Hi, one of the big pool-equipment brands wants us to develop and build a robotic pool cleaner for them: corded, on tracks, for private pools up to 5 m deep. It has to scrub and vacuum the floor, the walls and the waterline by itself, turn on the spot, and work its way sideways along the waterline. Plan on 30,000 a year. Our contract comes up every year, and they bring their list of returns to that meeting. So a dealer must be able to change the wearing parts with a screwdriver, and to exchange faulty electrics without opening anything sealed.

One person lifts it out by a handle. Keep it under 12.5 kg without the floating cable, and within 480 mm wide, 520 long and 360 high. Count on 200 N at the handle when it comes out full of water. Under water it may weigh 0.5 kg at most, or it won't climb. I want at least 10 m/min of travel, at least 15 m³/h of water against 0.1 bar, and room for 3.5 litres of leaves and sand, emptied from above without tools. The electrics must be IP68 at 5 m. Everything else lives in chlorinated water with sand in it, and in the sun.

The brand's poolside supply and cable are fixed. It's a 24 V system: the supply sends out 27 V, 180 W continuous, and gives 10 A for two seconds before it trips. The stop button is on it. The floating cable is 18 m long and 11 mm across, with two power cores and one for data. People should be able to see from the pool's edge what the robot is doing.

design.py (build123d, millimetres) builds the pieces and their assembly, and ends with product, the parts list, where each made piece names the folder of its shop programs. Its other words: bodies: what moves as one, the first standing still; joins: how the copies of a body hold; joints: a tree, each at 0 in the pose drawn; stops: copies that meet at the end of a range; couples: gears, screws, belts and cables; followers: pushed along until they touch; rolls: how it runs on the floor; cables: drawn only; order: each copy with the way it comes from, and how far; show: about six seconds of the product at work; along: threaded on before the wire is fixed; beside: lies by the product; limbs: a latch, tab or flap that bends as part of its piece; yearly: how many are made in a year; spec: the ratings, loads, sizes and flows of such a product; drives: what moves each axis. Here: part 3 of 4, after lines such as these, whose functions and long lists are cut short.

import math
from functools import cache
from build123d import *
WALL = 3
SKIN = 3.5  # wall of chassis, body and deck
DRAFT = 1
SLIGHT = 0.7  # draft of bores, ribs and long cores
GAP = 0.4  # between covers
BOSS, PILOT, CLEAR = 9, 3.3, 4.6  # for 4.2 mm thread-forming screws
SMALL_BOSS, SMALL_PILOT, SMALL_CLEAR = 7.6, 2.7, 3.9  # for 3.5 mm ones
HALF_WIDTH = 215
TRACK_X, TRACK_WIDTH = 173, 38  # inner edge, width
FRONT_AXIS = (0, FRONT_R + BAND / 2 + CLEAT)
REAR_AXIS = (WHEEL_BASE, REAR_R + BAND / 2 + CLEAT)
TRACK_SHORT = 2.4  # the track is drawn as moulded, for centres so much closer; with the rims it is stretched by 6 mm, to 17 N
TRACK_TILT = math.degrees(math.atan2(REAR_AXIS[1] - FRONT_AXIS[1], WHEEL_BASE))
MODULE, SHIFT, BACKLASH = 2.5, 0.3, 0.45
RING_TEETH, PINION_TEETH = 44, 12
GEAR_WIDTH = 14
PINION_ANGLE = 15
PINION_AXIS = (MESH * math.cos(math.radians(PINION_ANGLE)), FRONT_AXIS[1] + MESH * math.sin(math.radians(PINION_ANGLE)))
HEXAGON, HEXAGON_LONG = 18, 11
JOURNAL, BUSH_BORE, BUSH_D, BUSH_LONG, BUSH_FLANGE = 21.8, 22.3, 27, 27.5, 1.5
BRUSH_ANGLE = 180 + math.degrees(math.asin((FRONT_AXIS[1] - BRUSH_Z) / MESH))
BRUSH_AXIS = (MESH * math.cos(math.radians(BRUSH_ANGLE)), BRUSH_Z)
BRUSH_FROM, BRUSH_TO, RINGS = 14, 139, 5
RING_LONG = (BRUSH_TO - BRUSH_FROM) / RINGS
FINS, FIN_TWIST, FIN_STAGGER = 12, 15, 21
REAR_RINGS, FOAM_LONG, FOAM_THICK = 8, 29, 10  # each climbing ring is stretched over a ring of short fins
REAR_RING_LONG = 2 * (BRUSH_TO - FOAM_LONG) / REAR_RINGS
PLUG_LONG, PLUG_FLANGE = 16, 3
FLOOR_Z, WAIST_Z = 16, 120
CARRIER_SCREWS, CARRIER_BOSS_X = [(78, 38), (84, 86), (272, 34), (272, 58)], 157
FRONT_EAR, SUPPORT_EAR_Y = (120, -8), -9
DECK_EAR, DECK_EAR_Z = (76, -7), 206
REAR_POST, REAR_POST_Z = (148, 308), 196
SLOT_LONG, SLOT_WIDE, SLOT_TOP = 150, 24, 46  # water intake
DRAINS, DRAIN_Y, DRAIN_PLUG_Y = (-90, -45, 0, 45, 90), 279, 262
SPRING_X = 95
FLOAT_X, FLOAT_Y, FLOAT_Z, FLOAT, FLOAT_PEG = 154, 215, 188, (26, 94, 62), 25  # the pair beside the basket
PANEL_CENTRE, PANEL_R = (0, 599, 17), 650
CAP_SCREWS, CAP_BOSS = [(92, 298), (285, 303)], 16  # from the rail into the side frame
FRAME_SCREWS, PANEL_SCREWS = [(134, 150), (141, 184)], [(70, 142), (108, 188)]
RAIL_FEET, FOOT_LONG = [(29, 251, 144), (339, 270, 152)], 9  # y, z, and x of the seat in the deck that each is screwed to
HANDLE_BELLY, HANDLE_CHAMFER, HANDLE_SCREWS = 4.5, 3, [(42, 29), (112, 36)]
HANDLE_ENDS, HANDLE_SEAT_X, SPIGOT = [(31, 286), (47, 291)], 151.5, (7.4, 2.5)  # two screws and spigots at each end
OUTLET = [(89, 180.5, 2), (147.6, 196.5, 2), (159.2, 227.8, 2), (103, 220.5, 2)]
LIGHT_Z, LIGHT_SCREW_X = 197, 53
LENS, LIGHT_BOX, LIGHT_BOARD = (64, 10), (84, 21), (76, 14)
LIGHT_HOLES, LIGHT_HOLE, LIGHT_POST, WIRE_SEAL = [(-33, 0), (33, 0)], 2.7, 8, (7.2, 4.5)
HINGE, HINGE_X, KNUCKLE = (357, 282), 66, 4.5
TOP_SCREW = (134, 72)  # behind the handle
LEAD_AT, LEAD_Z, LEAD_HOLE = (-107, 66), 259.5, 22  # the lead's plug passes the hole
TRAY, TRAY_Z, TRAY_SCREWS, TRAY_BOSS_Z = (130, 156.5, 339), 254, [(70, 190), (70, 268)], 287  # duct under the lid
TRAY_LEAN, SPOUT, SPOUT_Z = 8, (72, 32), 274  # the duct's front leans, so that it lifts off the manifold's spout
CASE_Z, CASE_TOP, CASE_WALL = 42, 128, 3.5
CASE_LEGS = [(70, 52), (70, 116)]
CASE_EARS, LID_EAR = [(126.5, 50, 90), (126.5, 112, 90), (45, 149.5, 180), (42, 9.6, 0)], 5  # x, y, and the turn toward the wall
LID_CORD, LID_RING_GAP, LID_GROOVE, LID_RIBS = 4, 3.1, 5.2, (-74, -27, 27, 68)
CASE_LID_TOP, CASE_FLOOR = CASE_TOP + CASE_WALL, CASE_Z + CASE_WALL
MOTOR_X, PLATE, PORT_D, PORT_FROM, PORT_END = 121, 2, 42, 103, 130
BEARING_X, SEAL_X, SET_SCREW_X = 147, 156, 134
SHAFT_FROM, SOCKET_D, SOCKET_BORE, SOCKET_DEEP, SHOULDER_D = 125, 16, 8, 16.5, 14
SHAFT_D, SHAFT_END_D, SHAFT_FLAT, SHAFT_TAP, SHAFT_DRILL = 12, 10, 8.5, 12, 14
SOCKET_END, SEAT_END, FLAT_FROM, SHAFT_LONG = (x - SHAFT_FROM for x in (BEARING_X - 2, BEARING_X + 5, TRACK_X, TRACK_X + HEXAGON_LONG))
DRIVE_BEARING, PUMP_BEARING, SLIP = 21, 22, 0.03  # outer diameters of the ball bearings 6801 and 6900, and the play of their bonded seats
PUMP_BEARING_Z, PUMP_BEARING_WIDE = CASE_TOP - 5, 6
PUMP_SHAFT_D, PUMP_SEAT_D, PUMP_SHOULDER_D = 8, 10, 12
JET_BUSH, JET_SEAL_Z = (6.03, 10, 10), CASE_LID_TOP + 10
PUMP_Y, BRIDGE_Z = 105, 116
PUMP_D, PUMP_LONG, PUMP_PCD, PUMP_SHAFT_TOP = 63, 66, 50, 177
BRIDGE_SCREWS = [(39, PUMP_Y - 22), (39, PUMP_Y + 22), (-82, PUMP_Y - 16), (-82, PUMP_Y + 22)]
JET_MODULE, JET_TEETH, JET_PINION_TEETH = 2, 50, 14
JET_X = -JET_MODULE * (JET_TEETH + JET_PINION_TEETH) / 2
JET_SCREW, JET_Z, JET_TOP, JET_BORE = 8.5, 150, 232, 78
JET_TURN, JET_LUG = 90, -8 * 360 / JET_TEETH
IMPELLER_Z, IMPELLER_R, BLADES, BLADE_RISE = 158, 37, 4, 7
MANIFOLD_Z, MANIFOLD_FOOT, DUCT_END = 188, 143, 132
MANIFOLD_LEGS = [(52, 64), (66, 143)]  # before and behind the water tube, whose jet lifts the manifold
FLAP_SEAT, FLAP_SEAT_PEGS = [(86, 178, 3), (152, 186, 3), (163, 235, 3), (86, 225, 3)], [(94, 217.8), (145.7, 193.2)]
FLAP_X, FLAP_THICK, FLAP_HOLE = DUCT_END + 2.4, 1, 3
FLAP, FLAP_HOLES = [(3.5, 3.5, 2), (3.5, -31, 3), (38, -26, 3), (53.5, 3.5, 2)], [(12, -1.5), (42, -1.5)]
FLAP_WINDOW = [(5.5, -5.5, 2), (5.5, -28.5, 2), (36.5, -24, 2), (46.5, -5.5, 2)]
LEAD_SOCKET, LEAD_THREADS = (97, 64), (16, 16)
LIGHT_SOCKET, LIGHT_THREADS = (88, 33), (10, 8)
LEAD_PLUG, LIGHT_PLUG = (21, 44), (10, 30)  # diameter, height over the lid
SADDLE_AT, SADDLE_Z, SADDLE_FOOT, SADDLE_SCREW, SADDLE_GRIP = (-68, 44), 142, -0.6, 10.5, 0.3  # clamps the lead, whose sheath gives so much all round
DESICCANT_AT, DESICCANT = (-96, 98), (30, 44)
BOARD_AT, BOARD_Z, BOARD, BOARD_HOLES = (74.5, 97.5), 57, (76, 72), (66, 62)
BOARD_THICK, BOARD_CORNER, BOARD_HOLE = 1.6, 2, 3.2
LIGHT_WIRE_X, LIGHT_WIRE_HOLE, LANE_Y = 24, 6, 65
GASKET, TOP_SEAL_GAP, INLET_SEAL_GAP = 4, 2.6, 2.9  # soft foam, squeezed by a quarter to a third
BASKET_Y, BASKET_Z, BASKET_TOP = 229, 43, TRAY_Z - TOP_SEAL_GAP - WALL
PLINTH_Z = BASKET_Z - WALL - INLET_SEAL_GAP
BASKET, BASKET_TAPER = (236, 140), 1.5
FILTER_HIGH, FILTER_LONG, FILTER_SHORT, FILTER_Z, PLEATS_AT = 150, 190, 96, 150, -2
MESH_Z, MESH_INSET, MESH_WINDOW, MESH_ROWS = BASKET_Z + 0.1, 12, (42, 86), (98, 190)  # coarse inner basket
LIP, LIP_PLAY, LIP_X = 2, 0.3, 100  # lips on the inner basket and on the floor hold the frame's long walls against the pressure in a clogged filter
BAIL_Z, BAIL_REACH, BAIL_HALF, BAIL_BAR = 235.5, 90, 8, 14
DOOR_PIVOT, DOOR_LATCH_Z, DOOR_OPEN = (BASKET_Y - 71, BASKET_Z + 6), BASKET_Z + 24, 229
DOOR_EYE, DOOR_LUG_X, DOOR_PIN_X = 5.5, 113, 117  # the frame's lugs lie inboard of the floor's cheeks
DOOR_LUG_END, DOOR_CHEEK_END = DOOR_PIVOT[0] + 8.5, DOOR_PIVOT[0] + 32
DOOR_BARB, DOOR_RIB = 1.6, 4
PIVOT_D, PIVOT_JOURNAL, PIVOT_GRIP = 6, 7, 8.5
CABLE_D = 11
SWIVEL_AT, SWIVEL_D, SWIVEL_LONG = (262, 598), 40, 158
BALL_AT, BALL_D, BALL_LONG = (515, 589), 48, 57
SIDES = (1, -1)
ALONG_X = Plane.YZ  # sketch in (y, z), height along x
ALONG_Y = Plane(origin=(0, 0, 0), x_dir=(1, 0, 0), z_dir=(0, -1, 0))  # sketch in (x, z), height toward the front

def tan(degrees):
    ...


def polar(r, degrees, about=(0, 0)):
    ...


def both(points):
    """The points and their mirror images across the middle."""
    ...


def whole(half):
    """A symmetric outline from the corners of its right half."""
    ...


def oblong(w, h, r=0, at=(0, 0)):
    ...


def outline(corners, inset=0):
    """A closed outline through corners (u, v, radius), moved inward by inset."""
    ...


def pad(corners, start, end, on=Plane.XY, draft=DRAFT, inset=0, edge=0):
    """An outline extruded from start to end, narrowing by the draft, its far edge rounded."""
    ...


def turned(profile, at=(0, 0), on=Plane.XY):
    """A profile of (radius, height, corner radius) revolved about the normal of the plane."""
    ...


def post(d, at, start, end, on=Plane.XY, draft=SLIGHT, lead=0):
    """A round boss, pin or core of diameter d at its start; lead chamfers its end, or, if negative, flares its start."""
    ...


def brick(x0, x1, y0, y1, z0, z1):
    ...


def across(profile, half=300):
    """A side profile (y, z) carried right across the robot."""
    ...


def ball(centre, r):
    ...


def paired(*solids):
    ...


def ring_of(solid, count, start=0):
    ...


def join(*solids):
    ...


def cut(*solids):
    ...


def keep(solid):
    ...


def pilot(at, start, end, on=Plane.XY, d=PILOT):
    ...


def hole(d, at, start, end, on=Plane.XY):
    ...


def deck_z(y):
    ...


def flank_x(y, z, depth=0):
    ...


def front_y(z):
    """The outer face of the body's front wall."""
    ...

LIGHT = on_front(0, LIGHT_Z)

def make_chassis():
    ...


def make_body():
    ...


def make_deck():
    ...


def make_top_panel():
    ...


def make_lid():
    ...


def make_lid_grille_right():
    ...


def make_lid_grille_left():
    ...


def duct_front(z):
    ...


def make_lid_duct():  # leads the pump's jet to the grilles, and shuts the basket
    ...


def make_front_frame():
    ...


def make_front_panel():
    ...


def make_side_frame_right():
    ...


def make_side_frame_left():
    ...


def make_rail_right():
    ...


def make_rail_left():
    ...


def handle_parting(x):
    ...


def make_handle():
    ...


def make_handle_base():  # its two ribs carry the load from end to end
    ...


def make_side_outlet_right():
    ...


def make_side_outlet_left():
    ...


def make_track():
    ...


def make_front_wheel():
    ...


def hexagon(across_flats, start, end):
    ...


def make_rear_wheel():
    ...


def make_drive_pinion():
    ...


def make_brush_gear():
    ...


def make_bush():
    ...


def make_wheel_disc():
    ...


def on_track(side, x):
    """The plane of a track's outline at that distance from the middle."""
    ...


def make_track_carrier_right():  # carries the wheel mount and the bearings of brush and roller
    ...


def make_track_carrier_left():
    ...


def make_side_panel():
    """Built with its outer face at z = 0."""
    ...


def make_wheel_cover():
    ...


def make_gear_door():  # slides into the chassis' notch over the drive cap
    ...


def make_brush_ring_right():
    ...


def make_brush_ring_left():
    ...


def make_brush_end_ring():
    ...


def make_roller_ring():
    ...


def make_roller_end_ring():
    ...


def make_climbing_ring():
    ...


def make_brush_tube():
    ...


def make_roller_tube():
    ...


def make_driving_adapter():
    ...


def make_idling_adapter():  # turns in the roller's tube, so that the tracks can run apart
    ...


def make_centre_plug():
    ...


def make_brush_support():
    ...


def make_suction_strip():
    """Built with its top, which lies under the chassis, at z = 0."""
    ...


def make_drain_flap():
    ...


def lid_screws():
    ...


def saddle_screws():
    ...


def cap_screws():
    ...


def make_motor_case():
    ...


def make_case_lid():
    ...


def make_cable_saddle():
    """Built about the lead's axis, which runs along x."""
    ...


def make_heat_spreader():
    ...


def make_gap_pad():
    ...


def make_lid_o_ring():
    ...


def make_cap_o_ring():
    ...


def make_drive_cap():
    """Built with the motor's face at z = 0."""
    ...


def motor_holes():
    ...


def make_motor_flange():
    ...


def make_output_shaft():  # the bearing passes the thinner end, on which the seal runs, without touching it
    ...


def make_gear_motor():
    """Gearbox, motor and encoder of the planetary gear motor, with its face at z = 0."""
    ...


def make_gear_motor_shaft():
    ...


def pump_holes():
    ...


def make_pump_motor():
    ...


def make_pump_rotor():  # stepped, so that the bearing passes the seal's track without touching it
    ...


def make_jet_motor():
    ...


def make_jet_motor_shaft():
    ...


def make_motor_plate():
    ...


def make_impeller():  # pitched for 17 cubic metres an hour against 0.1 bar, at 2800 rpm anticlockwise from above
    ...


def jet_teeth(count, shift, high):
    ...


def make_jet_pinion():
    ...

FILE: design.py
def make_water_tube():
    """The shroud round the impeller; turned, it opens its window to one side jet or the other."""
    high, r = JET_TOP - JET_Z, JET_BORE / 2
    lean = high * tan(SLIGHT)
    with BuildPart() as shroud:
        join(jet_teeth(JET_TEETH, -SHIFT, 6), post(JET_BORE + 2 * WALL, (0, 0), 0, high), Rot(0, 0, JET_LUG) * pad(oblong(11.5, 4, at=(51.75, 0)), 0, 6, draft=SLIGHT))
        cut(turned([(0, -1), (r, -1), (r - lean, high + 1), (0, high + 1)]), turned([(r + WALL - 0.05, 7), (r + WALL + 0.05, 2.8), (r + 5.6, 2.8), (r + 5.7, 7)]))
        cut(pad(oblong(54, 60, at=(0, -45)), high + 1, MANIFOLD_Z - JET_Z + 3, draft=DRAFT))
    return shroud.part


def side_duct(inset):
    """A duct to a side outlet; its bore widens outward."""
    section = lambda x, y0, y1, z0, z1: Wire.make_polygon([(x, y0 + inset, z0 + inset), (x, y1 - inset, z0 + inset), (x, y1 - inset - 0.8, z1 - inset), (x, y0 + inset + 0.8, z1 - inset)])
    low = MANIFOLD_Z + (0.6 if inset else 0)
    return Solid.make_loft([section(20, PUMP_Y - 15, PUMP_Y + 16, low + (0.7 if inset else 0), 220), section(DUCT_END + bool(inset), 88, 151, low - (0.6 if inset else 0), 223)], ruled=True)


def roof(inset):
    """All that lies under the manifold's top."""
    return across([(40, 150), (300, 150), (300, 296 - inset), (140, 292.6 - inset, 20), (40, 243 - inset)])


def spout(inset):
    """The mouth toward the duct under the lid."""
    section = oblong(SPOUT[0] + 2 * WALL, 2 * SPOUT[1], 5, (0, SPOUT_Z + SPOUT[1] / 2 - WALL))
    return pad(section, -TRAY[1] - 1, -PUMP_Y - 9, ALONG_Y, inset=inset, draft=SLIGHT if inset else -SLIGHT) & roof(inset)


def make_manifold():
    pump, r = (0, PUMP_Y), JET_BORE / 2 + WALL
    seat = r - (MANIFOLD_Z - JET_Z) * tan(SLIGHT) + 0.4
    front, rear = MANIFOLD_LEGS
    bearing = math.degrees(math.atan2(front[1] - PUMP_Y, front[0]))
    gusset = lambda long: pad(oblong(long, 2.6, at=(long / 2, 0)), MANIFOLD_Z + 1, 220, draft=SLIGHT) & pad([(-1, 180), (long + 1, 180), (long + 1, MANIFOLD_Z + 5), (-1, 218)], -5, 5, ALONG_Y, draft=0)
    with BuildPart() as manifold:
        join(turned([(0, MANIFOLD_Z), (seat + WALL, MANIFOLD_Z), (seat + WALL - 0.6, JET_TOP + 3), (r + 0.3, JET_TOP + 6), (r - 0.6, 300), (0, 300)], pump) & roof(0), spout(0), *paired(side_duct(0)))
        foot = pad([(26, PUMP_Y - 12), (26, front[1]), (front[0], front[1] - 13, 8), (front[0] + 13, front[1], 8), (front[0] + 6, PUMP_Y - 12)], MANIFOLD_Z, MANIFOLD_Z + WALL)
        heel = pad(oblong(20, 36, 8, (rear[0], rear[1] - 9)), MANIFOLD_Z, MANIFOLD_Z + WALL)
        join(*paired(foot, heel, *(post(15.4, at, MANIFOLD_Z + 1, MANIFOLD_FOOT) for at in MANIFOLD_LEGS),
                     Pos(*pump) * Rot(0, 0, bearing) * Pos(r + 1, 0) * gusset(17), Pos(front[0] + 5.5, PUMP_Y - 14) * Rot(0, 0, -90) * gusset(22)),
             pad(oblong(2.6, 14, at=(JET_X, PUMP_Y)), MANIFOLD_Z + 1, JET_Z + 8.6, draft=SLIGHT))  # keeps the jet pinion on its shaft
        cut(across([(duct_front(z) - GAP, z) for z in (TRAY_Z - 5, 300)] + [(170, 300), (170, TRAY_Z - 5)]))
        cut(turned([(0, MANIFOLD_Z - 1), (seat, MANIFOLD_Z - 1), (seat - 0.56, JET_TOP + 0.4), (r - 2.6, JET_TOP + 0.4), (r - 3.5, 300), (0, 300)], pump) & roof(WALL), spout(WALL),
            *paired(side_duct(WALL), *(post(10.4, at, MANIFOLD_Z + 4, MANIFOLD_FOOT + WALL) for at in MANIFOLD_LEGS), *(hole(CLEAR, at, MANIFOLD_FOOT - 1, MANIFOLD_Z) for at in MANIFOLD_LEGS)))
    return manifold.part


def on_flap(x):
    (y1, z1, _), (y0, z0, _) = OUTLET[2:]
    return Plane((x, y0, z0), x_dir=(0, y1 - y0, z1 - z0), z_dir=(1, 0, 0))


def make_flap_seat_right():  # leads the side duct into the outlet, whose end keeps the flap on its pegs
    face, rim = on_flap(FLAP_X), FLAP_THICK + 0.2
    with BuildPart() as plate:
        add(pad(FLAP_SEAT, DUCT_END, FLAP_X + rim, ALONG_X))
        cut(pad(FLAP, 2, 0, face, inset=-0.6), pad(FLAP_WINDOW, 1, -4, face))
        join(*(post(FLAP_HOLE + 0.5, at, -1, rim, face) for at in FLAP_HOLES), *(post(4, at, DUCT_END + 1, DUCT_END - 2, ALONG_X, lead=0.5) for at in FLAP_SEAT_PEGS))
    return plate.part


def make_flap_seat_left():
    return mirror(make_flap_seat_right(), Plane.YZ)


def make_side_flap():
    with BuildPart() as flap:
        add(pad(FLAP, 0, FLAP_THICK, draft=0))
        cut(*(hole(FLAP_HOLE, at, -1, 2) for at in FLAP_HOLES))
    return flap.part


def make_keel_float():
    """Built about the middle between the two legs of the motor case that pass through it."""
    with BuildPart() as block:
        add(pad(oblong(32, 88, 8), 0, CASE_Z - FLOOR_Z - SKIN - 0.4, draft=2, edge=3))
        cut(*(turned([(0, -1), (7.4, -1), (7.3, 4.4), (4.8, 4.4), (5.2, 30), (0, 30)], (0, s * (CASE_LEGS[1][1] - CASE_LEGS[0][1]) / 2)) for s in SIDES))
    return block.part


def make_side_float():
    with BuildPart() as block:
        add(pad(oblong(*FLOAT[:2], 4), 0, FLOAT[2], edge=2))
        cut(*(post(5.4, (0, s * FLOAT_PEG), 0, 28, lead=-1) for s in SIDES))
    return block.part


def make_front_float():
    with BuildPart() as block:
        add(pad(oblong(224, 58, 6, (0, 153.5)), 0.4, 45, ALONG_Y, draft=2))
        keep(ball(PANEL_CENTRE, PANEL_R - WALL - 0.3))
        cut(*paired(post(SMALL_BOSS, PANEL_SCREWS[0], -1, 50, ALONG_Y, draft=-DRAFT)))
    return block.part


def board(size, holes, d):
    with BuildPart() as plate:
        with BuildSketch():
            RectangleRounded(*size, BOARD_CORNER)
            with Locations(*holes):
                Circle(d / 2, mode=Mode.SUBTRACT)
        extrude(amount=BOARD_THICK)
    return plate.part


def board_holes():
    return [(a * BOARD_HOLES[0] / 2, b * BOARD_HOLES[1] / 2) for a in SIDES for b in SIDES]


def make_control_board():
    return board(BOARD, board_holes(), BOARD_HOLE)


def make_light_board():  # the cable's cores come through a hole, and are soldered in from the front
    with BuildPart() as plate:
        add(board(LIGHT_BOARD, LIGHT_HOLES, LIGHT_HOLE))
        cut(hole(LIGHT_WIRE_HOLE, (LIGHT_WIRE_X, 0), -1, BOARD_THICK + 1))
    return plate.part


def make_light_base():
    """Built with its back, which lies on the body's front wall, at z = 0."""
    wire = (LIGHT_WIRE_X, 0)
    with BuildPart() as base:
        add(pad(oblong(*LIGHT_BOX, 4), 0, 2.4))
        join(*paired(pad(oblong(18, 11, 4, (LIGHT_SCREW_X - 4, 0)), 0, 2.4), post(SMALL_BOSS, (LIGHT_SCREW_X, 0), 1, 13), post(5.2, LIGHT_HOLES[1], 1, LIGHT_POST)), post(10.4, wire, 1, WIRE_SEAL[1] + 2.5),
             pad(oblong(*LIGHT_BOX, 4), 1, 4.2, inset=2.1) - pad(oblong(*LIGHT_BOX, 4), 5, 2.4, inset=3.3))  # locating lip
        cut(*paired(pilot((LIGHT_SCREW_X, 0), 0, 11, d=SMALL_PILOT), pilot(LIGHT_HOLES[1], LIGHT_POST, 2, d=1.7)), post(WIRE_SEAL[0] - 0.55, wire, 0, WIRE_SEAL[1] + 1.2, lead=-0.4), hole(4.4, wire, 1, LIGHT_POST))
    return base.part


def make_light_cover():
    top = 15.5
    front = LIGHT.inverse()
    with BuildPart() as cover:
        join(pad(oblong(*LIGHT_BOX, 4), 2.4, top, edge=1.5), pad(oblong(*LENS, 3), top - 1, 35, draft=SLIGHT) & front * ball(PANEL_CENTRE, PANEL_R))
        cut(pad(oblong(*LIGHT_BOX, 4), 2, top - 2, inset=1.95), pad(oblong(*LENS, 3), top - 3, 35, inset=2, draft=SLIGHT) & front * ball(PANEL_CENTRE, PANEL_R - 2))
    return cover.part


# ================================================================ filter basket
def basket_half(z):
    """Half the basket's outer width and depth at a height."""
    lean = (BASKET_TOP - z) * tan(BASKET_TAPER)
    return BASKET[0] / 2 - lean, BASKET[1] / 2 - lean


def basket_wall(k):
    """The plane of the basket's wall k (front, right, rear, left) at the middle of its window, its z outward, its y upward."""
    out = Vector(*polar(1, 90 * k - 90))
    reach = basket_half(FILTER_Z)[1 - k % 2]
    return Plane(Vector(0, BASKET_Y, FILTER_Z) + out * reach, x_dir=polar(1, 90 * k), z_dir=(out - Vector(0, 0, tan(BASKET_TAPER))).normalized())


def filter_width(k):
    return FILTER_SHORT if k % 2 else FILTER_LONG


def filter_window(k):
    return pad(oblong(filter_width(k), FILTER_HIGH, 3), -WALL - 1, 2, basket_wall(k), draft=-BASKET_TAPER - SLIGHT, inset=0.04)


def basket_lip(way, z, left, right, start, end):
    """A lip outside the frame's front or rear wall, at its rim of height z."""
    return pad(oblong(right - left, LIP, at=((left + right) / 2, BASKET_Y + way * (basket_half(z)[1] + LIP_PLAY + LIP / 2))), start, end, edge=0.7)


def make_basket_frame():
    shape = oblong(*BASKET, 9, (0, BASKET_Y))
    front = BASKET_Y + basket_half(DOOR_LATCH_Z)[1]
    with BuildPart() as frame:
        add(pad(shape, BASKET_TOP, BASKET_Z, draft=BASKET_TAPER))
        cut(pad(shape, BASKET_TOP + 1, BASKET_Z - 1, draft=BASKET_TAPER, inset=WALL - 0.03))
        cut(*(filter_window(k) for k in range(4)))
        (y, z), r, bail = DOOR_PIVOT, DOOR_EYE, (BASKET_Y, BAIL_Z)
        lug = pad([(DOOR_LUG_END, z - r), (DOOR_LUG_END, z + r + 0.5), (y - r, z + r, r - 0.2), (y - r, z - r + 0.3, r - 0.2)], DOOR_PIN_X - PIVOT_GRIP, DOOR_LUG_X, ALONG_X, draft=0)
        join(*paired(post(12, bail, basket_half(BAIL_Z)[0] - 1, basket_half(BAIL_Z)[0] + 1.6, ALONG_X, draft=0), lug),
             *paired(*(pad(oblong(8, 4.4, at=(BASKET_Y + v, BAIL_Z + w)), basket_half(BAIL_Z)[0] - 1, basket_half(BAIL_Z)[0] + 5, ALONG_X) for v, w in ((54, -BAIL_HALF - 2.2), (-BAIL_HALF - 4, 10.5)))),  # stops of the handle
             brick(-10, 10, front - 1, front + DOOR_BARB + 0.5, DOOR_LATCH_Z - 2.5, DOOR_LATCH_Z))  # the floor's catch hooks over this
        cut(*paired(*(hole(PIVOT_D + 0.05, at, 100, 130, ALONG_X) for at in (bail, DOOR_PIVOT))))
    return frame.part


def filter_clips(wide):
    """The barbs stand between two bars, where the frame gives."""
    return [(a * (wide / 2 - 24), b * FILTER_HIGH / 2) for a in SIDES for b in SIDES]


def filter_panel(wide):
    """Built with the outer face of the basket's wall at z = 0. It goes in from inside, so that the flow seats its flange."""
    shape, bars = oblong(wide, FILTER_HIGH, 3), round(wide / 45)
    clips = filter_clips(wide)
    with BuildPart() as panel:
        join(pad(shape, -WALL, -WALL - 2, inset=-3), pad(shape, -WALL, 0.1, inset=0.15, draft=SLIGHT), pad(shape, -WALL, PLEATS_AT - 9, inset=0.15, draft=SLIGHT))
        cut(pad(shape, PLEATS_AT - 10, PLEATS_AT, inset=1.8, draft=SLIGHT), pad(shape, 1, PLEATS_AT - 1, inset=5))
        join(pad(oblong(wide - 4, 3), PLEATS_AT, 0.1, draft=0), *(pad(oblong(3, FILTER_HIGH - 4, at=(wide * (k / bars - 0.5), 0)), PLEATS_AT, 0.1, draft=0) for k in range(1, bars)))
        cut(*(pad(oblong(13, 6, at=(u, v + math.copysign(2.9, v))), -WALL - 3, -WALL + 0.01, draft=0) for u, v in clips))
        barb = pad([(-2, -1), (-0.4, -1), (-0.4, 0.1), (0.65, 0.1), (0.65, 0.6), (-0.7, 3), (-1.9, 3)], -5, 5, ALONG_X, draft=0)
        join(*(Pos(u, v) * Rot(0, 0, 0 if v > 0 else 180) * barb for u, v in clips))
    return panel.part


def pleats(wide):
    wide, pitch, deep = wide - 4.4, 6, 7
    count = int(wide / pitch) * 2
    folds = [(wide * (k / count - 0.5), PLEATS_AT - deep * (k % 2)) for k in range(count + 1)]
    with BuildPart() as pack:
        add(pad([*folds, *((u, v - 1.1) for u, v in reversed(folds))], 2.2 - FILTER_HIGH / 2, FILTER_HIGH / 2 - 2.2, ALONG_Y, draft=0))
    return pack.part


def make_long_filter_panel():
    return filter_panel(FILTER_LONG)


def make_short_filter_panel():
    return filter_panel(FILTER_SHORT)


def make_long_pleat_pack():
    return pleats(FILTER_LONG)


def make_short_pleat_pack():
    return pleats(FILTER_SHORT)


CATCH_Y = BASKET_Y + basket_half(DOOR_LATCH_Z)[1] + DOOR_BARB + 0.8


def make_basket_floor():  # shuts on the frame's rim all round
    half, deep = basket_half(BASKET_Z)
    under, inner, outer = BASKET_Z - WALL, DOOR_LUG_X + 0.4, DOOR_PIN_X - 0.2
    rear, tip = CATCH_Y, CATCH_Y - DOOR_BARB - 0.3
    (y, z), r = DOOR_PIVOT, DOOR_EYE
    inlet, foot = oblong(SLOT_LONG, SLOT_WIDE, 3, (0, BASKET_Y)), oblong(2 * half, 2 * deep, 3.6, (0, BASKET_Y))
    with BuildPart() as floor:
        add(pad(whole([(inner, BASKET_Y - deep - 0.5), (inner, y - r), (outer, y - r), (outer, DOOR_CHEEK_END), (half + 0.5, DOOR_CHEEK_END + 4), (half + 0.5, BASKET_Y + deep + 0.5, 4)]), under, BASKET_Z, draft=0))
        # a kerb keeps sand off the joint; the cheeks run back beside the frame, and the floor folds right round, until the rib between them meets the frame's wall
        kerb = pad(foot, under + 1, BASKET_Z + 6, inset=5.3) - pad(foot, under, BASKET_Z + 7, inset=7.5, draft=-DRAFT)
        cheek = pad([(y - r, under + 1), (DOOR_CHEEK_END, under + 1), (DOOR_CHEEK_END - 0.2, BASKET_Z + 1), (y + 3, z + r, 8), (y - r + 0.2, z + r, r - 0.3)], inner - 1, outer + 1, ALONG_X, draft=0)
        join(kerb, pad(inlet, under + 1, BASKET_Z + 20, inset=-5.6), *paired(cheek & pad(oblong(outer - inner, 80, at=((inner + outer) / 2, y)), under, z + 7, draft=SLIGHT)))
        join(pad(oblong(2 * outer, WALL, at=(0, BASKET_Y - deep - 0.5 + WALL / 2)), under, under - DOOR_RIB, draft=SLIGHT))
        # the lips end level with the pivot, so that the front one swings clear; the rear one leaves room for the catch
        join(basket_lip(-1, BASKET_Z, -LIP_X, LIP_X, under, z), *paired(basket_lip(1, BASKET_Z, 17, LIP_X, under, z)))
        catch = [(rear - 5, under), (rear + 2.3, under), (rear + 1.8, DOOR_LATCH_Z + 7), (rear + 0.8, DOOR_LATCH_Z + 7), (tip, DOOR_LATCH_Z + 1), (tip, DOOR_LATCH_Z + 0.1), (rear, DOOR_LATCH_Z + 0.1), (rear + 0.3, BASKET_Z - 0.05), (rear - 5, BASKET_Z - 0.05)]
        join(pad(catch, -15, 15, ALONG_X, draft=0) & pad(oblong(28, 20, at=(0, rear)), under, 80, draft=SLIGHT))
        cut(pad(inlet, under - 1, BASKET_Z + 21, inset=-3.4), brick(-10.5, 10.5, tip - 0.5, rear + 0.3, under - 1, BASKET_Z + 1), *paired(hole(PIVOT_JOURNAL + 0.3, DOOR_PIVOT, 100, 130, ALONG_X), brick(10, 15, tip - 1, rear + 0.02, DOOR_LATCH_Z, 80)))
    return floor.part


TOP_GASKET = oblong(BASKET[0] - 4, BASKET[1] - 4, 9), oblong(BASKET[0] - 20, BASKET[1] - 20, 4)
INLET_GASKET = oblong(SLOT_LONG + 16, SLOT_WIDE + 16, 11), oblong(SLOT_LONG + 6, SLOT_WIDE + 6, 6)


def gasket(outer, inner):
    with BuildPart() as ring:
        with BuildSketch():
            add(Face(outline(outer)))
            add(Face(outline(inner)), mode=Mode.SUBTRACT)
        extrude(amount=GASKET)
    return ring.part


def make_top_gasket():  # self-adhesive, under the lid's duct
    return gasket(*TOP_GASKET)


def make_inlet_gasket():  # self-adhesive, round the chassis' intake
    return gasket(*INLET_GASKET)


def mesh_wall(inset, start, end):
    return pad(oblong(*BASKET, 18, (0, BASKET_Y)), start, end, draft=BASKET_TAPER, inset=MESH_INSET + inset + (BASKET_TOP - start) * tan(BASKET_TAPER))


def mesh_windows(k):
    (wide, high), count = MESH_WINDOW, 2 if k % 2 else 4
    return [pad(oblong(wide, high, 0, ((wide + 5) * (j - (count - 1) / 2), z - FILTER_Z)), -MESH_INSET + 2, -MESH_INSET - WALL - 1, basket_wall(k), draft=BASKET_TAPER + SLIGHT) for j in range(count) for z in MESH_ROWS]


def make_mesh_basket():
    with BuildPart() as frame:
        join(mesh_wall(0, BASKET_TOP + WALL, MESH_Z), pad(oblong(*BASKET, 9, (0, BASKET_Y)), BASKET_TOP, BASKET_TOP + WALL))
        join(pad(oblong(2 * LIP_X, BASKET[1] + 2 * (LIP_PLAY + LIP), at=(0, BASKET_Y)), BASKET_TOP, BASKET_TOP + WALL), *(basket_lip(way, BASKET_TOP, -LIP_X, LIP_X, BASKET_TOP, BASKET_TOP - 8) for way in SIDES))
        cut(mesh_wall(WALL, BASKET_TOP + WALL + 1, BASKET_Z - 1))
        cut(*(window for k in range(4) for window in mesh_windows(k)))
    return frame.part


def make_mesh():
    with BuildPart() as mesh:
        add(mesh_wall(WALL, BASKET_TOP - 8, BASKET_Z + 6))
        cut(mesh_wall(WALL + 0.4, BASKET_TOP, BASKET_Z))
    return mesh.part


def make_basket_handle():
    """Built lying folded, about its pivot."""
    arm = basket_half(BAIL_Z)[0] + 1.9
    shape = whole([(arm, -BAIL_HALF), (arm, BAIL_REACH - BAIL_BAR, 3)])
    outer = whole([(arm + 3.2, -BAIL_HALF), (arm + 3.2, BAIL_REACH, 10.5)])
    pocket = whole([(arm + 0.3, BAIL_REACH - BAIL_BAR + 2.6, 0.8), (arm + 0.3, BAIL_REACH - 2.6, 7.5)])  # leaves the bar an H section
    with BuildPart() as bail:
        ribs = whole([(arm + 2, 7), (arm + 11, BAIL_REACH - 18, 12), (arm + 1, BAIL_REACH - 0.5, 8)])
        join(*(pad(section, 0, way * high, draft=SLIGHT) for section, high in ((outer, BAIL_HALF), (ribs, 1.4)) for way in SIDES))
        cut(*(pad([(x, y - 2 * (y < 0), *r) for x, y, *r in shape], 0, way * (BAIL_HALF + 1), draft=-SLIGHT) for way in SIDES), hole(PIVOT_JOURNAL + 0.3, (0, 0), -130, 130, ALONG_X))
        cut(*(pad(pocket, way * (BAIL_HALF + 1), way * 1.4) for way in SIDES))
    return bail.part


def make_pivot_pin():
    r = PIVOT_D / 2
    with BuildPart() as pin:
        add(turned([(0, 1.5), (5, 1.5), (5, 0), (PIVOT_JOURNAL / 2, 0), (PIVOT_JOURNAL / 2, -3.3), (r, -3.75), (r, -PIVOT_GRIP), (r + 0.45, -PIVOT_GRIP), (r + 0.45, -PIVOT_GRIP - 0.4), (r - 0.5, -PIVOT_GRIP - 2.4), (0, -PIVOT_GRIP - 2.4)]))
        cut(*(pad(oblong(1.7, 10, at=(0, -7.5)), 0, way * 5, ALONG_Y, draft=-DRAFT) for way in SIDES))  # split, so that the barbs give
    return pin.part


def make_inlet_sleeve():
    """Built with its foot at z = 0."""
    ring = lambda z, wide, r, inset: Pos(0, 0, z) * outline(oblong(SLOT_LONG + 12.6, wide, r), inset)
    shell = lambda inset: Solid.make_loft([ring(-bool(inset), SLOT_WIDE + 12.6, 9, inset), ring(14, SLOT_WIDE + 12.6, 9, inset), ring(60 + bool(inset), 4.4, 2, inset)], ruled=True)
    with BuildPart() as sleeve:
        add(shell(0))
        cut(shell(1.2))
    return sleeve.part


SPRING = dict(wire=0.9, outer=12.8, active_coils=5, free_length=32, fitted_length=BASKET_Z - WALL - FLOOR_Z - SKIN)


def make_basket_spring():
    with BuildPart() as spring:
        with BuildSketch():
            Circle(SPRING["outer"] / 2)
            Circle(SPRING["outer"] / 2 - SPRING["wire"], mode=Mode.SUBTRACT)
        extrude(amount=SPRING["fitted_length"])
    return spring.part


# ================================================================ bought parts
def pan_screw(d, long, head, high, point):
    with BuildPart() as screw:
        add(turned([(0, -long), (d * (0.1 if point else 0.39), -long), (d / 2, (point or 0.12 * d) - long), (d / 2, 0), (head / 2, 0), (head / 2, high, 0.5 * high), (0, high)]))
        cut(*ring_of(brick(-0.27 * head, 0.27 * head, -0.06 * head, 0.06 * head, 0.45 * high, high + 1), 1), brick(-0.06 * head, 0.06 * head, -0.27 * head, 0.27 * head, 0.45 * high, high + 1))
    return screw.part


def tapping(d, long):
    return pan_screw(d, long, round(1.9 * d, 1), round(0.83 * d, 2), 0.8 * d)


def make_hinge_pin():
    with BuildPart() as pin:
        Cylinder(2, 24, align=(Align.CENTER, Align.CENTER, Align.MIN))
        chamfer(pin.edges().filter_by(GeomType.CIRCLE), 0.4)
    return pin.part


def make_set_screw():
    with BuildPart() as screw:
        add(post(4, (0, 0), 0, -5, draft=0, lead=0.45))
        cut(hexagon(2, 0.5, -1.95))
    return screw.part


def sleeve(bore, d, long):
    with BuildPart() as ring:
        add(turned([(bore / 2, 0), (d / 2, 0), (d / 2, long), (bore / 2, long)]))
    return ring.part


def shaft_seal(bore, d, wide=7):
    """Its short sprung lip faces the water, at +z; grease fills the room up to the second lip."""
    r, room = bore / 2, (d - bore) / 2
    rim = [(0.93, 0), (1, 0.1), (1, 0.9), (0.93, 1), (0.76, 1), (0.72, 0.95), (0.72, 0.28)]
    lips = [(0.34, 0.28), (0.3, 0.42), (0.3, 0.62), (0.36, 0.66), (0.36, 0.74), (0.3, 0.8), (0.2, 0.8), (0, 0.6), (0.19, 0.3), (0.17, 0.22), (0, 0.1), (0.04, 0.04), (0.26, 0.1), (0.3, 0)]
    with BuildPart() as seal:
        add(turned([*((r + a * room, b * wide) for a, b in rim), *((r + a * wide, b * wide) for a, b in lips)]))
    return seal.part


def panel_socket(thread, mate):
    """A sealed socket with its flange's seat at z = 0; a plug screws into it."""
    with BuildPart() as body:
        join(hexagon(thread + 6, 0, 4), hole(mate + 4, (0, 0), 3, 10), post(thread, (0, 0), 1, -12, draft=0, lead=0.6))
        cut(hole(mate, (0, 0), 11, 2))
    return body.part


def cable_plug(mate, d, high, cable):
    r = d / 2
    with BuildPart() as plug:
        add(turned([(0, 2.6), (mate / 2 - 0.6, 2.6), (mate / 2, 3.2), (mate / 2, 10), (r, 10), (r, 18), (r - 1, 18), (r - 1, 0.75 * high), (cable / 2 + 1.2, high), (0, high)]))
    return plug.part


def socket_nut(thread):
    with BuildPart() as nut:
        add(hexagon(thread + 4, 0, -4))
        cut(hole(thread, (0, 0), 1, -5))
    return nut.part


def make_grommet():
    r = LEAD_HOLE / 2
    with BuildPart() as grommet:
        add(turned([(CABLE_D / 2, -4.5), (r + 0.7, -4.5), (r + 2, -2.5), (r, -2.5), (r, 0), (r + 3.5, 0), (r + 3.5, 2.5, 1.5), (CABLE_D / 2, 4)]))
    return grommet.part


def make_swivel():
    r = SWIVEL_D / 2
    with BuildPart() as swivel:
        add(turned([(0, 0), (9, 0), (r - 3, 9), (r, 10), (r, 17), (r - 1, 18), (r - 1, 116, 3), (14, 118), (13, 132), (12, 133), (11.5, SWIVEL_LONG, 3), (0, SWIVEL_LONG)]))
    return swivel.part


def make_cable_ball():
    with BuildPart() as float_:
        add(turned([(CABLE_D / 2, -BALL_LONG / 2), (12, -BALL_LONG / 2, 3), (BALL_D / 2, -14, 22), (BALL_D / 2, 14, 22), (12, BALL_LONG / 2, 3), (CABLE_D / 2, BALL_LONG / 2)]))
    return float_.part


def make_desiccant():
    with BuildPart() as packet:
        Box(*DESICCANT, 7, align=(Align.CENTER, Align.CENTER, Align.MIN))
        fillet(packet.edges(), 2)
    return packet.part


# ================================================================ places
def on_axis(side, x, axis, turn=0):
    """On an axle of one side, with z outward."""
    return Location(Plane((side * x, *axis), x_dir=(0, 1, 0), z_dir=(side, 0, 0))) * Rot(0, 0, side * turn)


def facing(point, way):
    return Location(Plane(point, z_dir=way))


def in_mesh(angle):
    """The turn of a pinion that stands at that angle in the wheel's ring of teeth."""
    return angle + (TRACK_TILT - angle) * RING_TEETH / PINION_TEETH


UP, DOWN, FORWARD, BACK = (0, 0, 1), (0, 0, -1), (0, -1, 0), (0, 1, 0)
FLIP = Rot(180, 0, 0)
PINION_TURN, BRUSH_TURN = in_mesh(PINION_ANGLE), in_mesh(BRUSH_ANGLE)
BUSH_SEAT = BRUSH_TO + PLUG_FLANGE + 0.5 + BUSH_FLANGE
MOUNT_END = TRACK_X - 0.2 + BUSH_LONG
PUMP, JET = Pos(0, PUMP_Y, BRIDGE_Z), Pos(JET_X, PUMP_Y, BRIDGE_Z)
SWIVEL_Z, BALL_Z = SWIVEL_D / 2, BALL_D / 2

if __name__ == "__main__":
    track, front_wheel, rear_wheel, bush, pinion, brush_gear = make_track(), make_front_wheel(), make_rear_wheel(), make_bush(), make_drive_pinion(), make_brush_gear()
    disc, side_panel, wheel_cover, door, adapter_piece, plug = make_wheel_disc(), make_side_panel(), make_wheel_cover(), make_gear_door(), make_driving_adapter(), make_centre_plug()
    ring_right, ring_left, end_ring, brush_tube = make_brush_ring_right(), make_brush_ring_left(), make_brush_end_ring(), make_brush_tube()
    roller_ring, roller_end_ring, foam_ring = make_roller_ring(), make_roller_end_ring(), make_climbing_ring()
    motor, motor_shaft, motor_flange, output_shaft, drive_cap, cap_ring = make_gear_motor(), make_gear_motor_shaft(), make_motor_flange(), make_output_shaft(), make_drive_cap(), make_cap_o_ring()
    inner_6801, outer_6801, drive_seal, set_screw = sleeve(12, 14.9, 5), sleeve(15, DRIVE_BEARING, 5), shaft_seal(SHAFT_END_D, 22), make_set_screw()
    keel_float, side_float, flap, spring, pivot_pin, hinge_pin = make_keel_float(), make_side_float(), make_side_flap(), make_basket_spring(), make_pivot_pin(), make_hinge_pin()
    long_panel, short_panel, long_pack, short_pack = make_long_filter_panel(), make_short_filter_panel(), make_long_pleat_pack(), make_short_pleat_pack()
    st42x13, st42x16, st42x19, st35x13, st35x9, st29x9, st22x6 = tapping(4.2, 13), tapping(4.2, 16), tapping(4.2, 19), tapping(3.5, 13), tapping(3.5, 9.5), tapping(2.9, 9.5), tapping(2.2, 6.5)
    m3x6, m3x10, m4x8, m4x10 = pan_screw(3, 6, 5.6, 2.4, 0), pan_screw(3, 10, 5.6, 2.4, 0), pan_screw(4, 8, 8, 3.1, 0), pan_screw(4, 10, 8, 3.1, 0)
    assembly = Compound(children=[
        Location() * make_chassis(),  # Chassis-1
        Location() * make_body(),  # Body-1
        Location() * make_deck(),  # Deck-1
        Location() * make_top_panel(),  # Top panel-1
        Location() * make_lid(),  # Lid-1
        Location() * make_lid_grille_right(),  # Lid grille right-1
        Location() * make_lid_grille_left(),  # Lid grille left-1
        Location() * make_lid_duct(),  # Lid duct-1
        Location() * make_front_frame(),  # Front frame-1
        Location() * make_front_panel(),  # Front panel-1
        Location() * make_side_frame_right(),  # Side frame right-1
        Location() * make_side_frame_left(),  # Side frame left-1
        Location() * make_rail_right(),  # Rail right-1
        Location() * make_rail_left(),  # Rail left-1
        Location() * make_handle(),  # Handle-1
        Location() * make_handle_base(),  # Handle base-1
        Location() * make_side_outlet_right(),  # Side outlet right-1
        Location() * make_side_outlet_left(),  # Side outlet left-1
        Location() * make_track_carrier_right(),  # Track carrier right-1
        Location() * make_track_carrier_left(),  # Track carrier left-1
        *[Location(on_track(s, TRACK_X)) * Pos(TRACK_SHORT / 2, 0) * track for s in SIDES],  # Track
        *[on_axis(s, TRACK_X, FRONT_AXIS, TRACK_TILT) * front_wheel for s in SIDES],  # Front wheel
        *[on_axis(s, TRACK_X, REAR_AXIS, TRACK_TILT) * rear_wheel for s in SIDES],  # Rear wheel
        *[on_axis(s, x, axis) * bush for x, axis in ((TRACK_X - 0.2, FRONT_AXIS), (BUSH_SEAT, BRUSH_AXIS), (BUSH_SEAT, REAR_AXIS)) for s in SIDES],  # Bush
        *[on_axis(s, MOUNT_END, FRONT_AXIS) * disc for s in SIDES],  # Wheel disc

        *[Location(on_track(s, HALF_WIDTH - 0.8)) * side_panel for s in SIDES],  # Side panel
        *[on_axis(s, HALF_WIDTH - 0.8, FRONT_AXIS) * wheel_cover for s in SIDES],  # Wheel cover
        *[Pos(0, PINION_AXIS[0]) * Rot(0, 0, 90 - 90 * s) * Pos(0, -PINION_AXIS[0]) * door for s in SIDES],  # Gear door
        *[on_axis(s, TRACK_X, PINION_AXIS, PINION_TURN) * pinion for s in SIDES],  # Drive pinion
        *[on_axis(s, TRACK_X, BRUSH_AXIS, BRUSH_TURN) * brush_gear for s in SIDES],  # Brush gear
        Location() * make_brush_support(),  # Brush support-1
        *[on_axis(s, BRUSH_FROM, BRUSH_AXIS, BRUSH_TURN) * brush_tube for s in SIDES],  # Brush tube
        *[on_axis(s, BRUSH_FROM, BRUSH_AXIS, BRUSH_TURN) * FLIP * plug for s in SIDES],  # Centre plug
        *[on_axis(1, BRUSH_FROM + k * RING_LONG, BRUSH_AXIS, k * FIN_STAGGER) * ring_right for k in range(RINGS - 1)],  # Brush ring right
        *[on_axis(-1, BRUSH_FROM + k * RING_LONG, BRUSH_AXIS, k * FIN_STAGGER) * ring_left for k in range(RINGS - 1)],  # Brush ring left
        *[on_axis(s, BRUSH_TO - RING_LONG, BRUSH_AXIS, (RINGS - 1) * FIN_STAGGER) * end_ring for s in SIDES],  # Brush end ring
        *[on_axis(s, BRUSH_TO, BRUSH_AXIS, BRUSH_TURN) * adapter_piece for s in SIDES],  # Driving adapter
        on_axis(1, BRUSH_TO, REAR_AXIS, TRACK_TILT) * adapter_piece,  # Driving adapter-3
        on_axis(-1, BRUSH_TO, REAR_AXIS, TRACK_TILT) * make_idling_adapter(),  # Idling adapter-1
        on_axis(1, -BRUSH_TO, REAR_AXIS, TRACK_TILT) * make_roller_tube(),  # Roller tube-1
        *[on_axis(1, (k - REAR_RINGS / 2) * REAR_RING_LONG, REAR_AXIS) * roller_ring for k in range(REAR_RINGS)],  # Roller ring
        *[on_axis(s, BRUSH_TO - FOAM_LONG, REAR_AXIS) * roller_end_ring for s in SIDES],  # Roller end ring
        *[on_axis(s, BRUSH_TO - FOAM_LONG, REAR_AXIS) * foam_ring for s in SIDES],  # Climbing ring
        Pos(0, BASKET_Y, FLOOR_Z) * make_suction_strip(),  # Suction strip-1
        Pos(0, DRAIN_PLUG_Y, FLOOR_Z) * make_drain_flap(),  # Drain flap-1
        Location() * make_motor_case(),  # Motor case-1
        Location() * make_case_lid(),  # Case lid-1
        Pos(0, 0, CASE_TOP - LID_GROOVE / 2) * make_lid_o_ring(),  # Lid O-ring-1
        *[on_axis(s, MOTOR_X, PINION_AXIS) * motor for s in SIDES],  # Gear motor
        *[on_axis(s, MOTOR_X, PINION_AXIS, PINION_TURN) * motor_shaft for s in SIDES],  # Gear motor shaft
        *[on_axis(s, MOTOR_X, PINION_AXIS) * motor_flange for s in SIDES],  # Motor flange
        *[on_axis(s, SHAFT_FROM, PINION_AXIS, PINION_TURN) * output_shaft for s in SIDES],  # Output shaft
        *[on_axis(s, SET_SCREW_X, PINION_AXIS, PINION_TURN) * facing((SOCKET_D / 2, 0, 0), (1, 0, 0)) * set_screw for s in SIDES],  # Set screw
        *[on_axis(s, MOTOR_X, PINION_AXIS) * drive_cap for s in SIDES],  # Drive cap
        *[on_axis(s, PORT_END - 2.5, PINION_AXIS) * cap_ring for s in SIDES],  # Cap O-ring
        *[on_axis(s, BEARING_X, PINION_AXIS) * inner_6801 for s in SIDES],  # Drive bearing inner ring
        *[on_axis(s, BEARING_X, PINION_AXIS) * outer_6801 for s in SIDES],  # Drive bearing outer ring
        *[on_axis(s, SEAL_X, PINION_AXIS) * drive_seal for s in SIDES],  # Drive seal
        Pos(0, 0, BRIDGE_Z) * make_motor_plate(),  # Motor plate-1
        PUMP * make_pump_motor(),  # Pump motor-1
        PUMP * make_pump_rotor(),  # Pump rotor-1
        Pos(0, PUMP_Y, PUMP_BEARING_Z) * sleeve(PUMP_SEAT_D, 14, PUMP_BEARING_WIDE),  # Pump bearing inner ring-1
        Pos(0, PUMP_Y, PUMP_BEARING_Z) * sleeve(14.1, PUMP_BEARING, PUMP_BEARING_WIDE),  # Pump bearing outer ring-1
        Pos(0, PUMP_Y, CASE_LID_TOP + 2) * shaft_seal(PUMP_SHAFT_D, 22),  # Pump seal-1
        Pos(0, PUMP_Y, IMPELLER_Z) * make_impeller(),  # Impeller-1
        JET * make_jet_motor(),  # Jet motor-1
        JET * make_jet_motor_shaft(),  # Jet motor shaft-1
        Pos(JET_X, PUMP_Y, CASE_LID_TOP) * sleeve(*JET_BUSH),  # Jet bush-1
        Pos(JET_X, PUMP_Y, JET_SEAL_Z) * shaft_seal(6, 16),  # Jet seal-1
        Pos(JET_X, PUMP_Y, JET_Z) * make_jet_pinion(),  # Jet pinion-1
        Pos(0, PUMP_Y, JET_Z) * Rot(0, 0, 180 / JET_TEETH) * make_water_tube(),  # Water tube-1
        Location() * make_manifold(),  # Manifold-1
        Location() * make_flap_seat_right(),  # Flap seat right-1
        Location() * make_flap_seat_left(),  # Flap seat left-1
        *[Location(on_flap(x)) * flap for x in (FLAP_X, -FLAP_X - FLAP_THICK)],  # Side flap
        Pos(*BOARD_AT, BOARD_Z) * make_control_board(),  # Control board-1
        Pos(0, 0, CASE_FLOOR) * make_heat_spreader(),  # Heat spreader-1
        Pos(0, PUMP_Y, CASE_FLOOR + PLATE) * make_gap_pad(),  # Gap pad-1
        Pos(*DESICCANT_AT, CASE_FLOOR) * make_desiccant(),  # Desiccant-1
        Pos(*LEAD_SOCKET, CASE_LID_TOP) * panel_socket(*LEAD_THREADS),  # Lead socket-1
        Pos(*LEAD_SOCKET, CASE_TOP) * socket_nut(LEAD_THREADS[0]),  # Lead socket nut-1
        Pos(*LEAD_SOCKET, CASE_LID_TOP) * cable_plug(LEAD_THREADS[1], *LEAD_PLUG, CABLE_D),  # Lead plug-1
        Pos(*LIGHT_SOCKET, CASE_LID_TOP) * panel_socket(*LIGHT_THREADS),  # Light socket-1
        Pos(*LIGHT_SOCKET, CASE_TOP) * socket_nut(LIGHT_THREADS[0]),  # Light socket nut-1
        Pos(*LIGHT_SOCKET, CASE_LID_TOP) * cable_plug(LIGHT_THREADS[1], *LIGHT_PLUG, 4),  # Light plug-1
        Pos(*SADDLE_AT, SADDLE_Z) * make_cable_saddle(),  # Cable saddle-1
        Pos(*LEAD_AT, LEAD_Z) * make_grommet(),  # Grommet-1
        *[Pos(s * CASE_LEGS[0][0], (CASE_LEGS[0][1] + CASE_LEGS[1][1]) / 2, FLOOR_Z + SKIN) * keel_float for s in SIDES],  # Keel float
        *[Pos(s * FLOAT_X, FLOAT_Y, FLOAT_Z) * side_float for s in SIDES],  # Side float
        Location() * make_front_float(),  # Front float-1
        LIGHT * make_light_base(),  # Light base-1
        LIGHT * Pos(LIGHT_WIRE_X, 0, 0.8) * sleeve(4, *WIRE_SEAL),  # Wire seal-1
        LIGHT * make_light_cover(),  # Light cover-1
        LIGHT * Pos(0, 0, LIGHT_POST) * make_light_board(),  # Light board-1
        Location() * make_basket_frame(),  # Basket frame-1
        Location() * make_mesh_basket(),  # Mesh basket-1
        Location() * make_mesh(),  # Mesh-1
        Location() * make_basket_floor(),  # Basket floor-1
        Pos(0, BASKET_Y, BAIL_Z) * make_basket_handle(),  # Basket handle-1
        Pos(0, BASKET_Y, BASKET_Z + 8) * make_inlet_sleeve(),  # Inlet sleeve-1
        Pos(0, BASKET_Y, TRAY_Z - GASKET) * make_top_gasket(),  # Top gasket-1
        Pos(0, BASKET_Y, PLINTH_Z) * make_inlet_gasket(),  # Inlet gasket-1
        *[Location(basket_wall(k)) * long_panel for k in (0, 2)],  # Long filter panel
        *[Location(basket_wall(k)) * short_panel for k in (1, 3)],  # Short filter panel
        *[Location(basket_wall(k)) * long_pack for k in (0, 2)],  # Long pleat pack
        *[Location(basket_wall(k)) * short_pack for k in (1, 3)],  # Short pleat pack
        *[on_axis(s, x, at) * pivot_pin for at, x in (((BASKET_Y, BAIL_Z), basket_half(BAIL_Z)[0] + 5.4), (DOOR_PIVOT, DOOR_PIN_X)) for s in SIDES],  # Pivot pin
        *[Pos(s * SPRING_X, BASKET_Y, FLOOR_Z + SKIN) * spring for s in SIDES],  # Basket spring
        *[on_axis(s, HINGE_X, HINGE) * hinge_pin for s in SIDES],  # Hinge pin
        facing((*SWIVEL_AT, SWIVEL_Z), (1, 0, 0)) * make_swivel(),  # Swivel-1
        facing((*BALL_AT, BALL_Z), (1, 0, 0)) * make_cable_ball(),  # Cable ball-1
        *[on_axis(s, CARRIER_BOSS_X + WALL, at) * st42x13 for s in SIDES for at in CARRIER_SCREWS],  # Carrier screw
        *[on_axis(s, MOUNT_END + 3, FRONT_AXIS) * st42x13 for s in SIDES],  # Wheel screw
        *[on_axis(s, TRACK_X + HEXAGON_LONG + WALL, axis) * st42x13 for axis in (BRUSH_AXIS, REAR_AXIS) for s in SIDES],  # Adapter screw
        *[on_axis(s, TRACK_X + GEAR_WIDTH, PINION_AXIS) * m4x10 for s in SIDES],  # Pinion screw
        Pos(0, SUPPORT_EAR_Y, WAIST_Z) * st42x13,  # Support screw-1
        *[facing((*at, FLOOR_Z), DOWN) * st42x19 for at in both(CASE_LEGS)],  # Motor block screw
        *[on_axis(s, MOTOR_X + PLATE, PINION_AXIS) * Pos(at) * m3x6 for s in SIDES for at in motor_holes()],  # Gear motor screw
        *[on_axis(s, PORT_END + 3, PINION_AXIS) * Pos(at) * st35x13 for s in SIDES for at in cap_screws()],  # Drive cap screw
        *[PUMP * Pos(*at, PLATE) * m4x8 for at in pump_holes()],  # Pump motor screw
        *[JET * Pos(0, s * JET_SCREW, PLATE) * m3x6 for s in SIDES],  # Jet motor screw
        *[facing((*at, BRIDGE_Z), DOWN) * st35x9 for at in BRIDGE_SCREWS],  # Motor plate screw
        *[Pos(*at, CASE_TOP + LID_EAR) * st35x13 for at in both(lid_screws())],  # Case lid screw
        *[Pos(*at, SADDLE_Z + SADDLE_FOOT + 4) * st35x13 for at in saddle_screws()],  # Saddle screw
        *[Pos(*BOARD_AT, BOARD_Z + BOARD_THICK) * Pos(at) * st29x9 for at in board_holes()],  # Board screw
        Pos(0, PUMP_Y, PUMP_SHAFT_TOP + 2.5) * m3x10,  # Impeller screw-1
        *[Pos(*at, MANIFOLD_FOOT + WALL) * st42x13 for at in both(MANIFOLD_LEGS)],  # Manifold screw
        *[facing((*at, WAIST_Z - SKIN), DOWN) * st42x13 for at in both([FRONT_EAR])],  # Body screw
        *[Pos(*at, REAR_POST_Z + SKIN) * st42x19 for at in both([REAR_POST])],  # Rear deck screw
        *[Pos(*at, DECK_EAR_Z + SKIN) * st35x13 for at in both([DECK_EAR])],  # Front deck screw
        *[facing((x, front_y(z) + SKIN, z), BACK) * st42x13 for x, z in both(FRAME_SCREWS)],  # Front frame screw
        *[facing((x, front_y(z) + SKIN, z), BACK) * st35x13 for x, z in both(PANEL_SCREWS)],  # Front panel screw
        *[LIGHT * Pos(s * LIGHT_SCREW_X, 0, -SKIN) * FLIP * st35x13 for s in SIDES],  # Light screw
        *[LIGHT * Pos(*at, LIGHT_POST + BOARD_THICK) * st22x6 for at in LIGHT_HOLES],  # Light board screw
        *[on_axis(s, x + FOOT_LONG, (y, z)) * st42x19 for s in SIDES for y, z, x in RAIL_FEET],  # Rail foot screw
        *[facing((s * flank_x(*at, CAP_BOSS + WALL), *at), (-s, 0, 0)) * st35x13 for s in SIDES for at in CAP_SCREWS],  # Rail cap screw
        *[on_axis(s, HANDLE_SEAT_X + WALL, at) * st42x16 for s in SIDES for at in HANDLE_ENDS],  # Rail screw
        *[facing((x, y, handle_parting(abs(x)) + 0.5), DOWN) * st35x13 for x, y in both(HANDLE_SCREWS)],  # Handle screw
        *[Pos(*at, deck_z(TOP_SCREW[1]) + WALL) * st35x13 for at in both([TOP_SCREW])],  # Top panel screw
        *[facing((*at, TRAY_BOSS_Z - WALL), DOWN) * st35x13 for at in both(TRAY_SCREWS)],  # Lid duct screw
    ])


# ================================================================ product
def n(name, *numbers):
    return [f"{name}-{k}" for k in numbers or (1,)]


def every(name, count):
    return n(name, *range(1, count + 1))


def made(material, finish, *names, **words):
    return {name: {"folder": name.lower().replace(" ", "_"), "material": material, "finish": finish, **words} for name in names}


def bought(what, *names, **words):
    return {name: {"bought": what, **words} for name in names}


def tapped(d, pitch, places, start, end):
    return [{"male": False, "d": d, "pitch": pitch, "from": [*at, start], "to": [*at, end]} for at in places]


def male(d, start, end):
    return {"male": True, "d": d, "pitch": 1, "from": [0, 0, start], "to": [0, 0, end]}


def socket_threads(thread, mate):
    return [male(thread, 0, -12), *tapped(mate, 1, [(0, 0)], 10, 2)]


def put(copies, way=UP, travel=60, **words):
    return {"put": copies, "from": list(way), "travel": travel, **words}


def hinge(name, at, axis, on="frame", **words):
    return {"name": name, "type": "hinge", "on": on, "moves": name, "at": list(at), "axis": list(axis), **words}


WHITE, BLACK, GREY, DARK = "#ececea plastic", "#0c0d10 plastic", "#c9cbce plastic", "#3c424c plastic"
HANDS = ((1, 1, "right"), (2, -1, "left"))  # number of the copy, side, name
X_AXIS = (1, 0, 0)
DRIVE_MOTOR = "24 V track gear motor, 36 across, planetary, 110 rpm, 1.5 N m, with encoder"
PUMP_MOTOR = "brushless DC motor 63 mm, 24 V, 88 W, 2800 rpm, 0.3 N m, with built-in commutation that holds its supply current to 5 A, and a stepped stainless shaft"
JET_MOTOR = "gear motor 25 mm, 24 V, 30 rpm, 0.4 N m, encoder, stainless shaft"
SEAL = "rotary shaft seal {} x {} x 7, type BABSL: twin lip, greased, for 5 bar at 3000 rpm, nbr, stainless spring"
WHEEL_RATIO, JET_RATIO = RING_TEETH / PINION_TEETH, JET_TEETH / JET_PINION_TEETH
STAINLESS, NYLON = dict(material="stainless steel 316", finish="stainless steel"), dict(material="PA6", finish="black plastic")

pieces = {
    **made("ASA", GREY, "Chassis", "Gear door"),
    **made("ASA", BLACK, "Body", "Deck", "Top panel", "Lid", "Lid duct", "Side panel", "Wheel cover"),
    **made("ASA", WHITE, "Front frame", "Side frame right", "Side frame left", "Rail right", "Rail left", "Handle base", "Side outlet right", "Side outlet left"),
    **made("ASA", GREY, "Lid grille right", "Lid grille left"),
    **made("ASA", "#23262f plastic", "Handle"),
    **made("PC", BLACK, "Front panel", "Light base"),
    **made("PC", "#28443e plastic", "Light cover"),
    **made("PP-GF30", DARK, "Track carrier right", "Track carrier left", "Brush support", "Driving adapter", "Idling adapter"),
    **made("PBT-GF30", BLACK, "Motor case", "Case lid", "Drive cap"),
    **made("TPU", "#d4d5d6 plastic", "Track"),
    **made("TPE", "#d4d5d6 plastic", "Brush ring right", "Brush ring left", "Brush end ring", "Roller ring", "Roller end ring"),
    **made("TPE", DARK, "Suction strip", "Inlet sleeve"),
    **made("foam", "black rubber", "Top gasket", "Inlet gasket"),  # soft EPDM foam
    **made("rubber EPDM", "black rubber", "Drain flap", "Side flap"),
    **made("acetal (POM)", WHITE, "Drive pinion", "Brush gear", "Bush", "Jet pinion", "Pivot pin"),
    **made("acetal (POM)", DARK, "Front wheel", "Rear wheel", "Wheel disc", "Centre plug"),
    **made("PVC", DARK, "Brush tube", "Roller tube"),
    **made("foam", WHITE, "Climbing ring"),
    **made("foam", WHITE, "Keel float", "Side float", "Front float"),
    **made("PA6-GF30", BLACK, "Impeller", "Cable saddle"),
    **made("ABS", BLACK, "Water tube"),
    **made("PC", "clear", "Manifold", "Flap seat right", "Flap seat left"),
    **made("PP", WHITE, "Basket frame", "Basket floor", "Basket handle", "Mesh basket"),
    **made("ABS", BLACK, "Long filter panel", "Short filter panel"),
    **made("aluminium 5052-H32", "aluminium", "Heat spreader"),
    **made("galvanised steel DX51D", "zinc steel", "Motor flange", "Motor plate"),
    **made("stainless steel 316", "stainless steel", "Output shaft", threads=[*tapped(4, 0.7, [(0, 0)], SHAFT_LONG, SHAFT_LONG - SHAFT_TAP),
           {"male": False, "d": 4, "pitch": 0.7, "from": [SOCKET_D / 2, 0, SET_SCREW_X - SHAFT_FROM], "to": [3, 0, SET_SCREW_X - SHAFT_FROM]}]),
    **made("stainless steel 304", "stainless steel", "Basket spring", flexible=True),
    **made("FR4", "green", "Control board", "Light board"),
    **bought(DRIVE_MOTOR, "Gear motor", material="steel and zinc", finish="steel", grams=409, threads=tapped(3, 0.5, motor_holes(), 0, -7)),
    **bought(DRIVE_MOTOR, "Gear motor shaft", material="steel C45", finish="steel", grams=11),
    **bought(PUMP_MOTOR, "Pump motor", material="steel and copper", finish="black paint", grams=720, threads=tapped(4, 0.7, pump_holes(), 0, -8)),
    **bought(PUMP_MOTOR, "Pump rotor", **STAINLESS, grams=250, threads=tapped(3, 0.5, [(0, 0)], PUMP_SHAFT_TOP - BRIDGE_Z, PUMP_SHAFT_TOP - BRIDGE_Z - 10)),
    **bought(JET_MOTOR, "Jet motor", material="steel", finish="steel", grams=100, threads=tapped(3, 0.5, [(0, s * JET_SCREW) for s in SIDES], 0, -6)),
    **bought(JET_MOTOR, "Jet motor shaft", **STAINLESS, grams=10),
    **bought("BEARING 6801", "Drive bearing inner ring", "Drive bearing outer ring"),
    **bought("BEARING 6900", "Pump bearing inner ring", "Pump bearing outer ring"),
    **bought(SEAL.format(10, 22), "Drive seal", material="rubber NBR", finish="black rubber", grams=4.8),
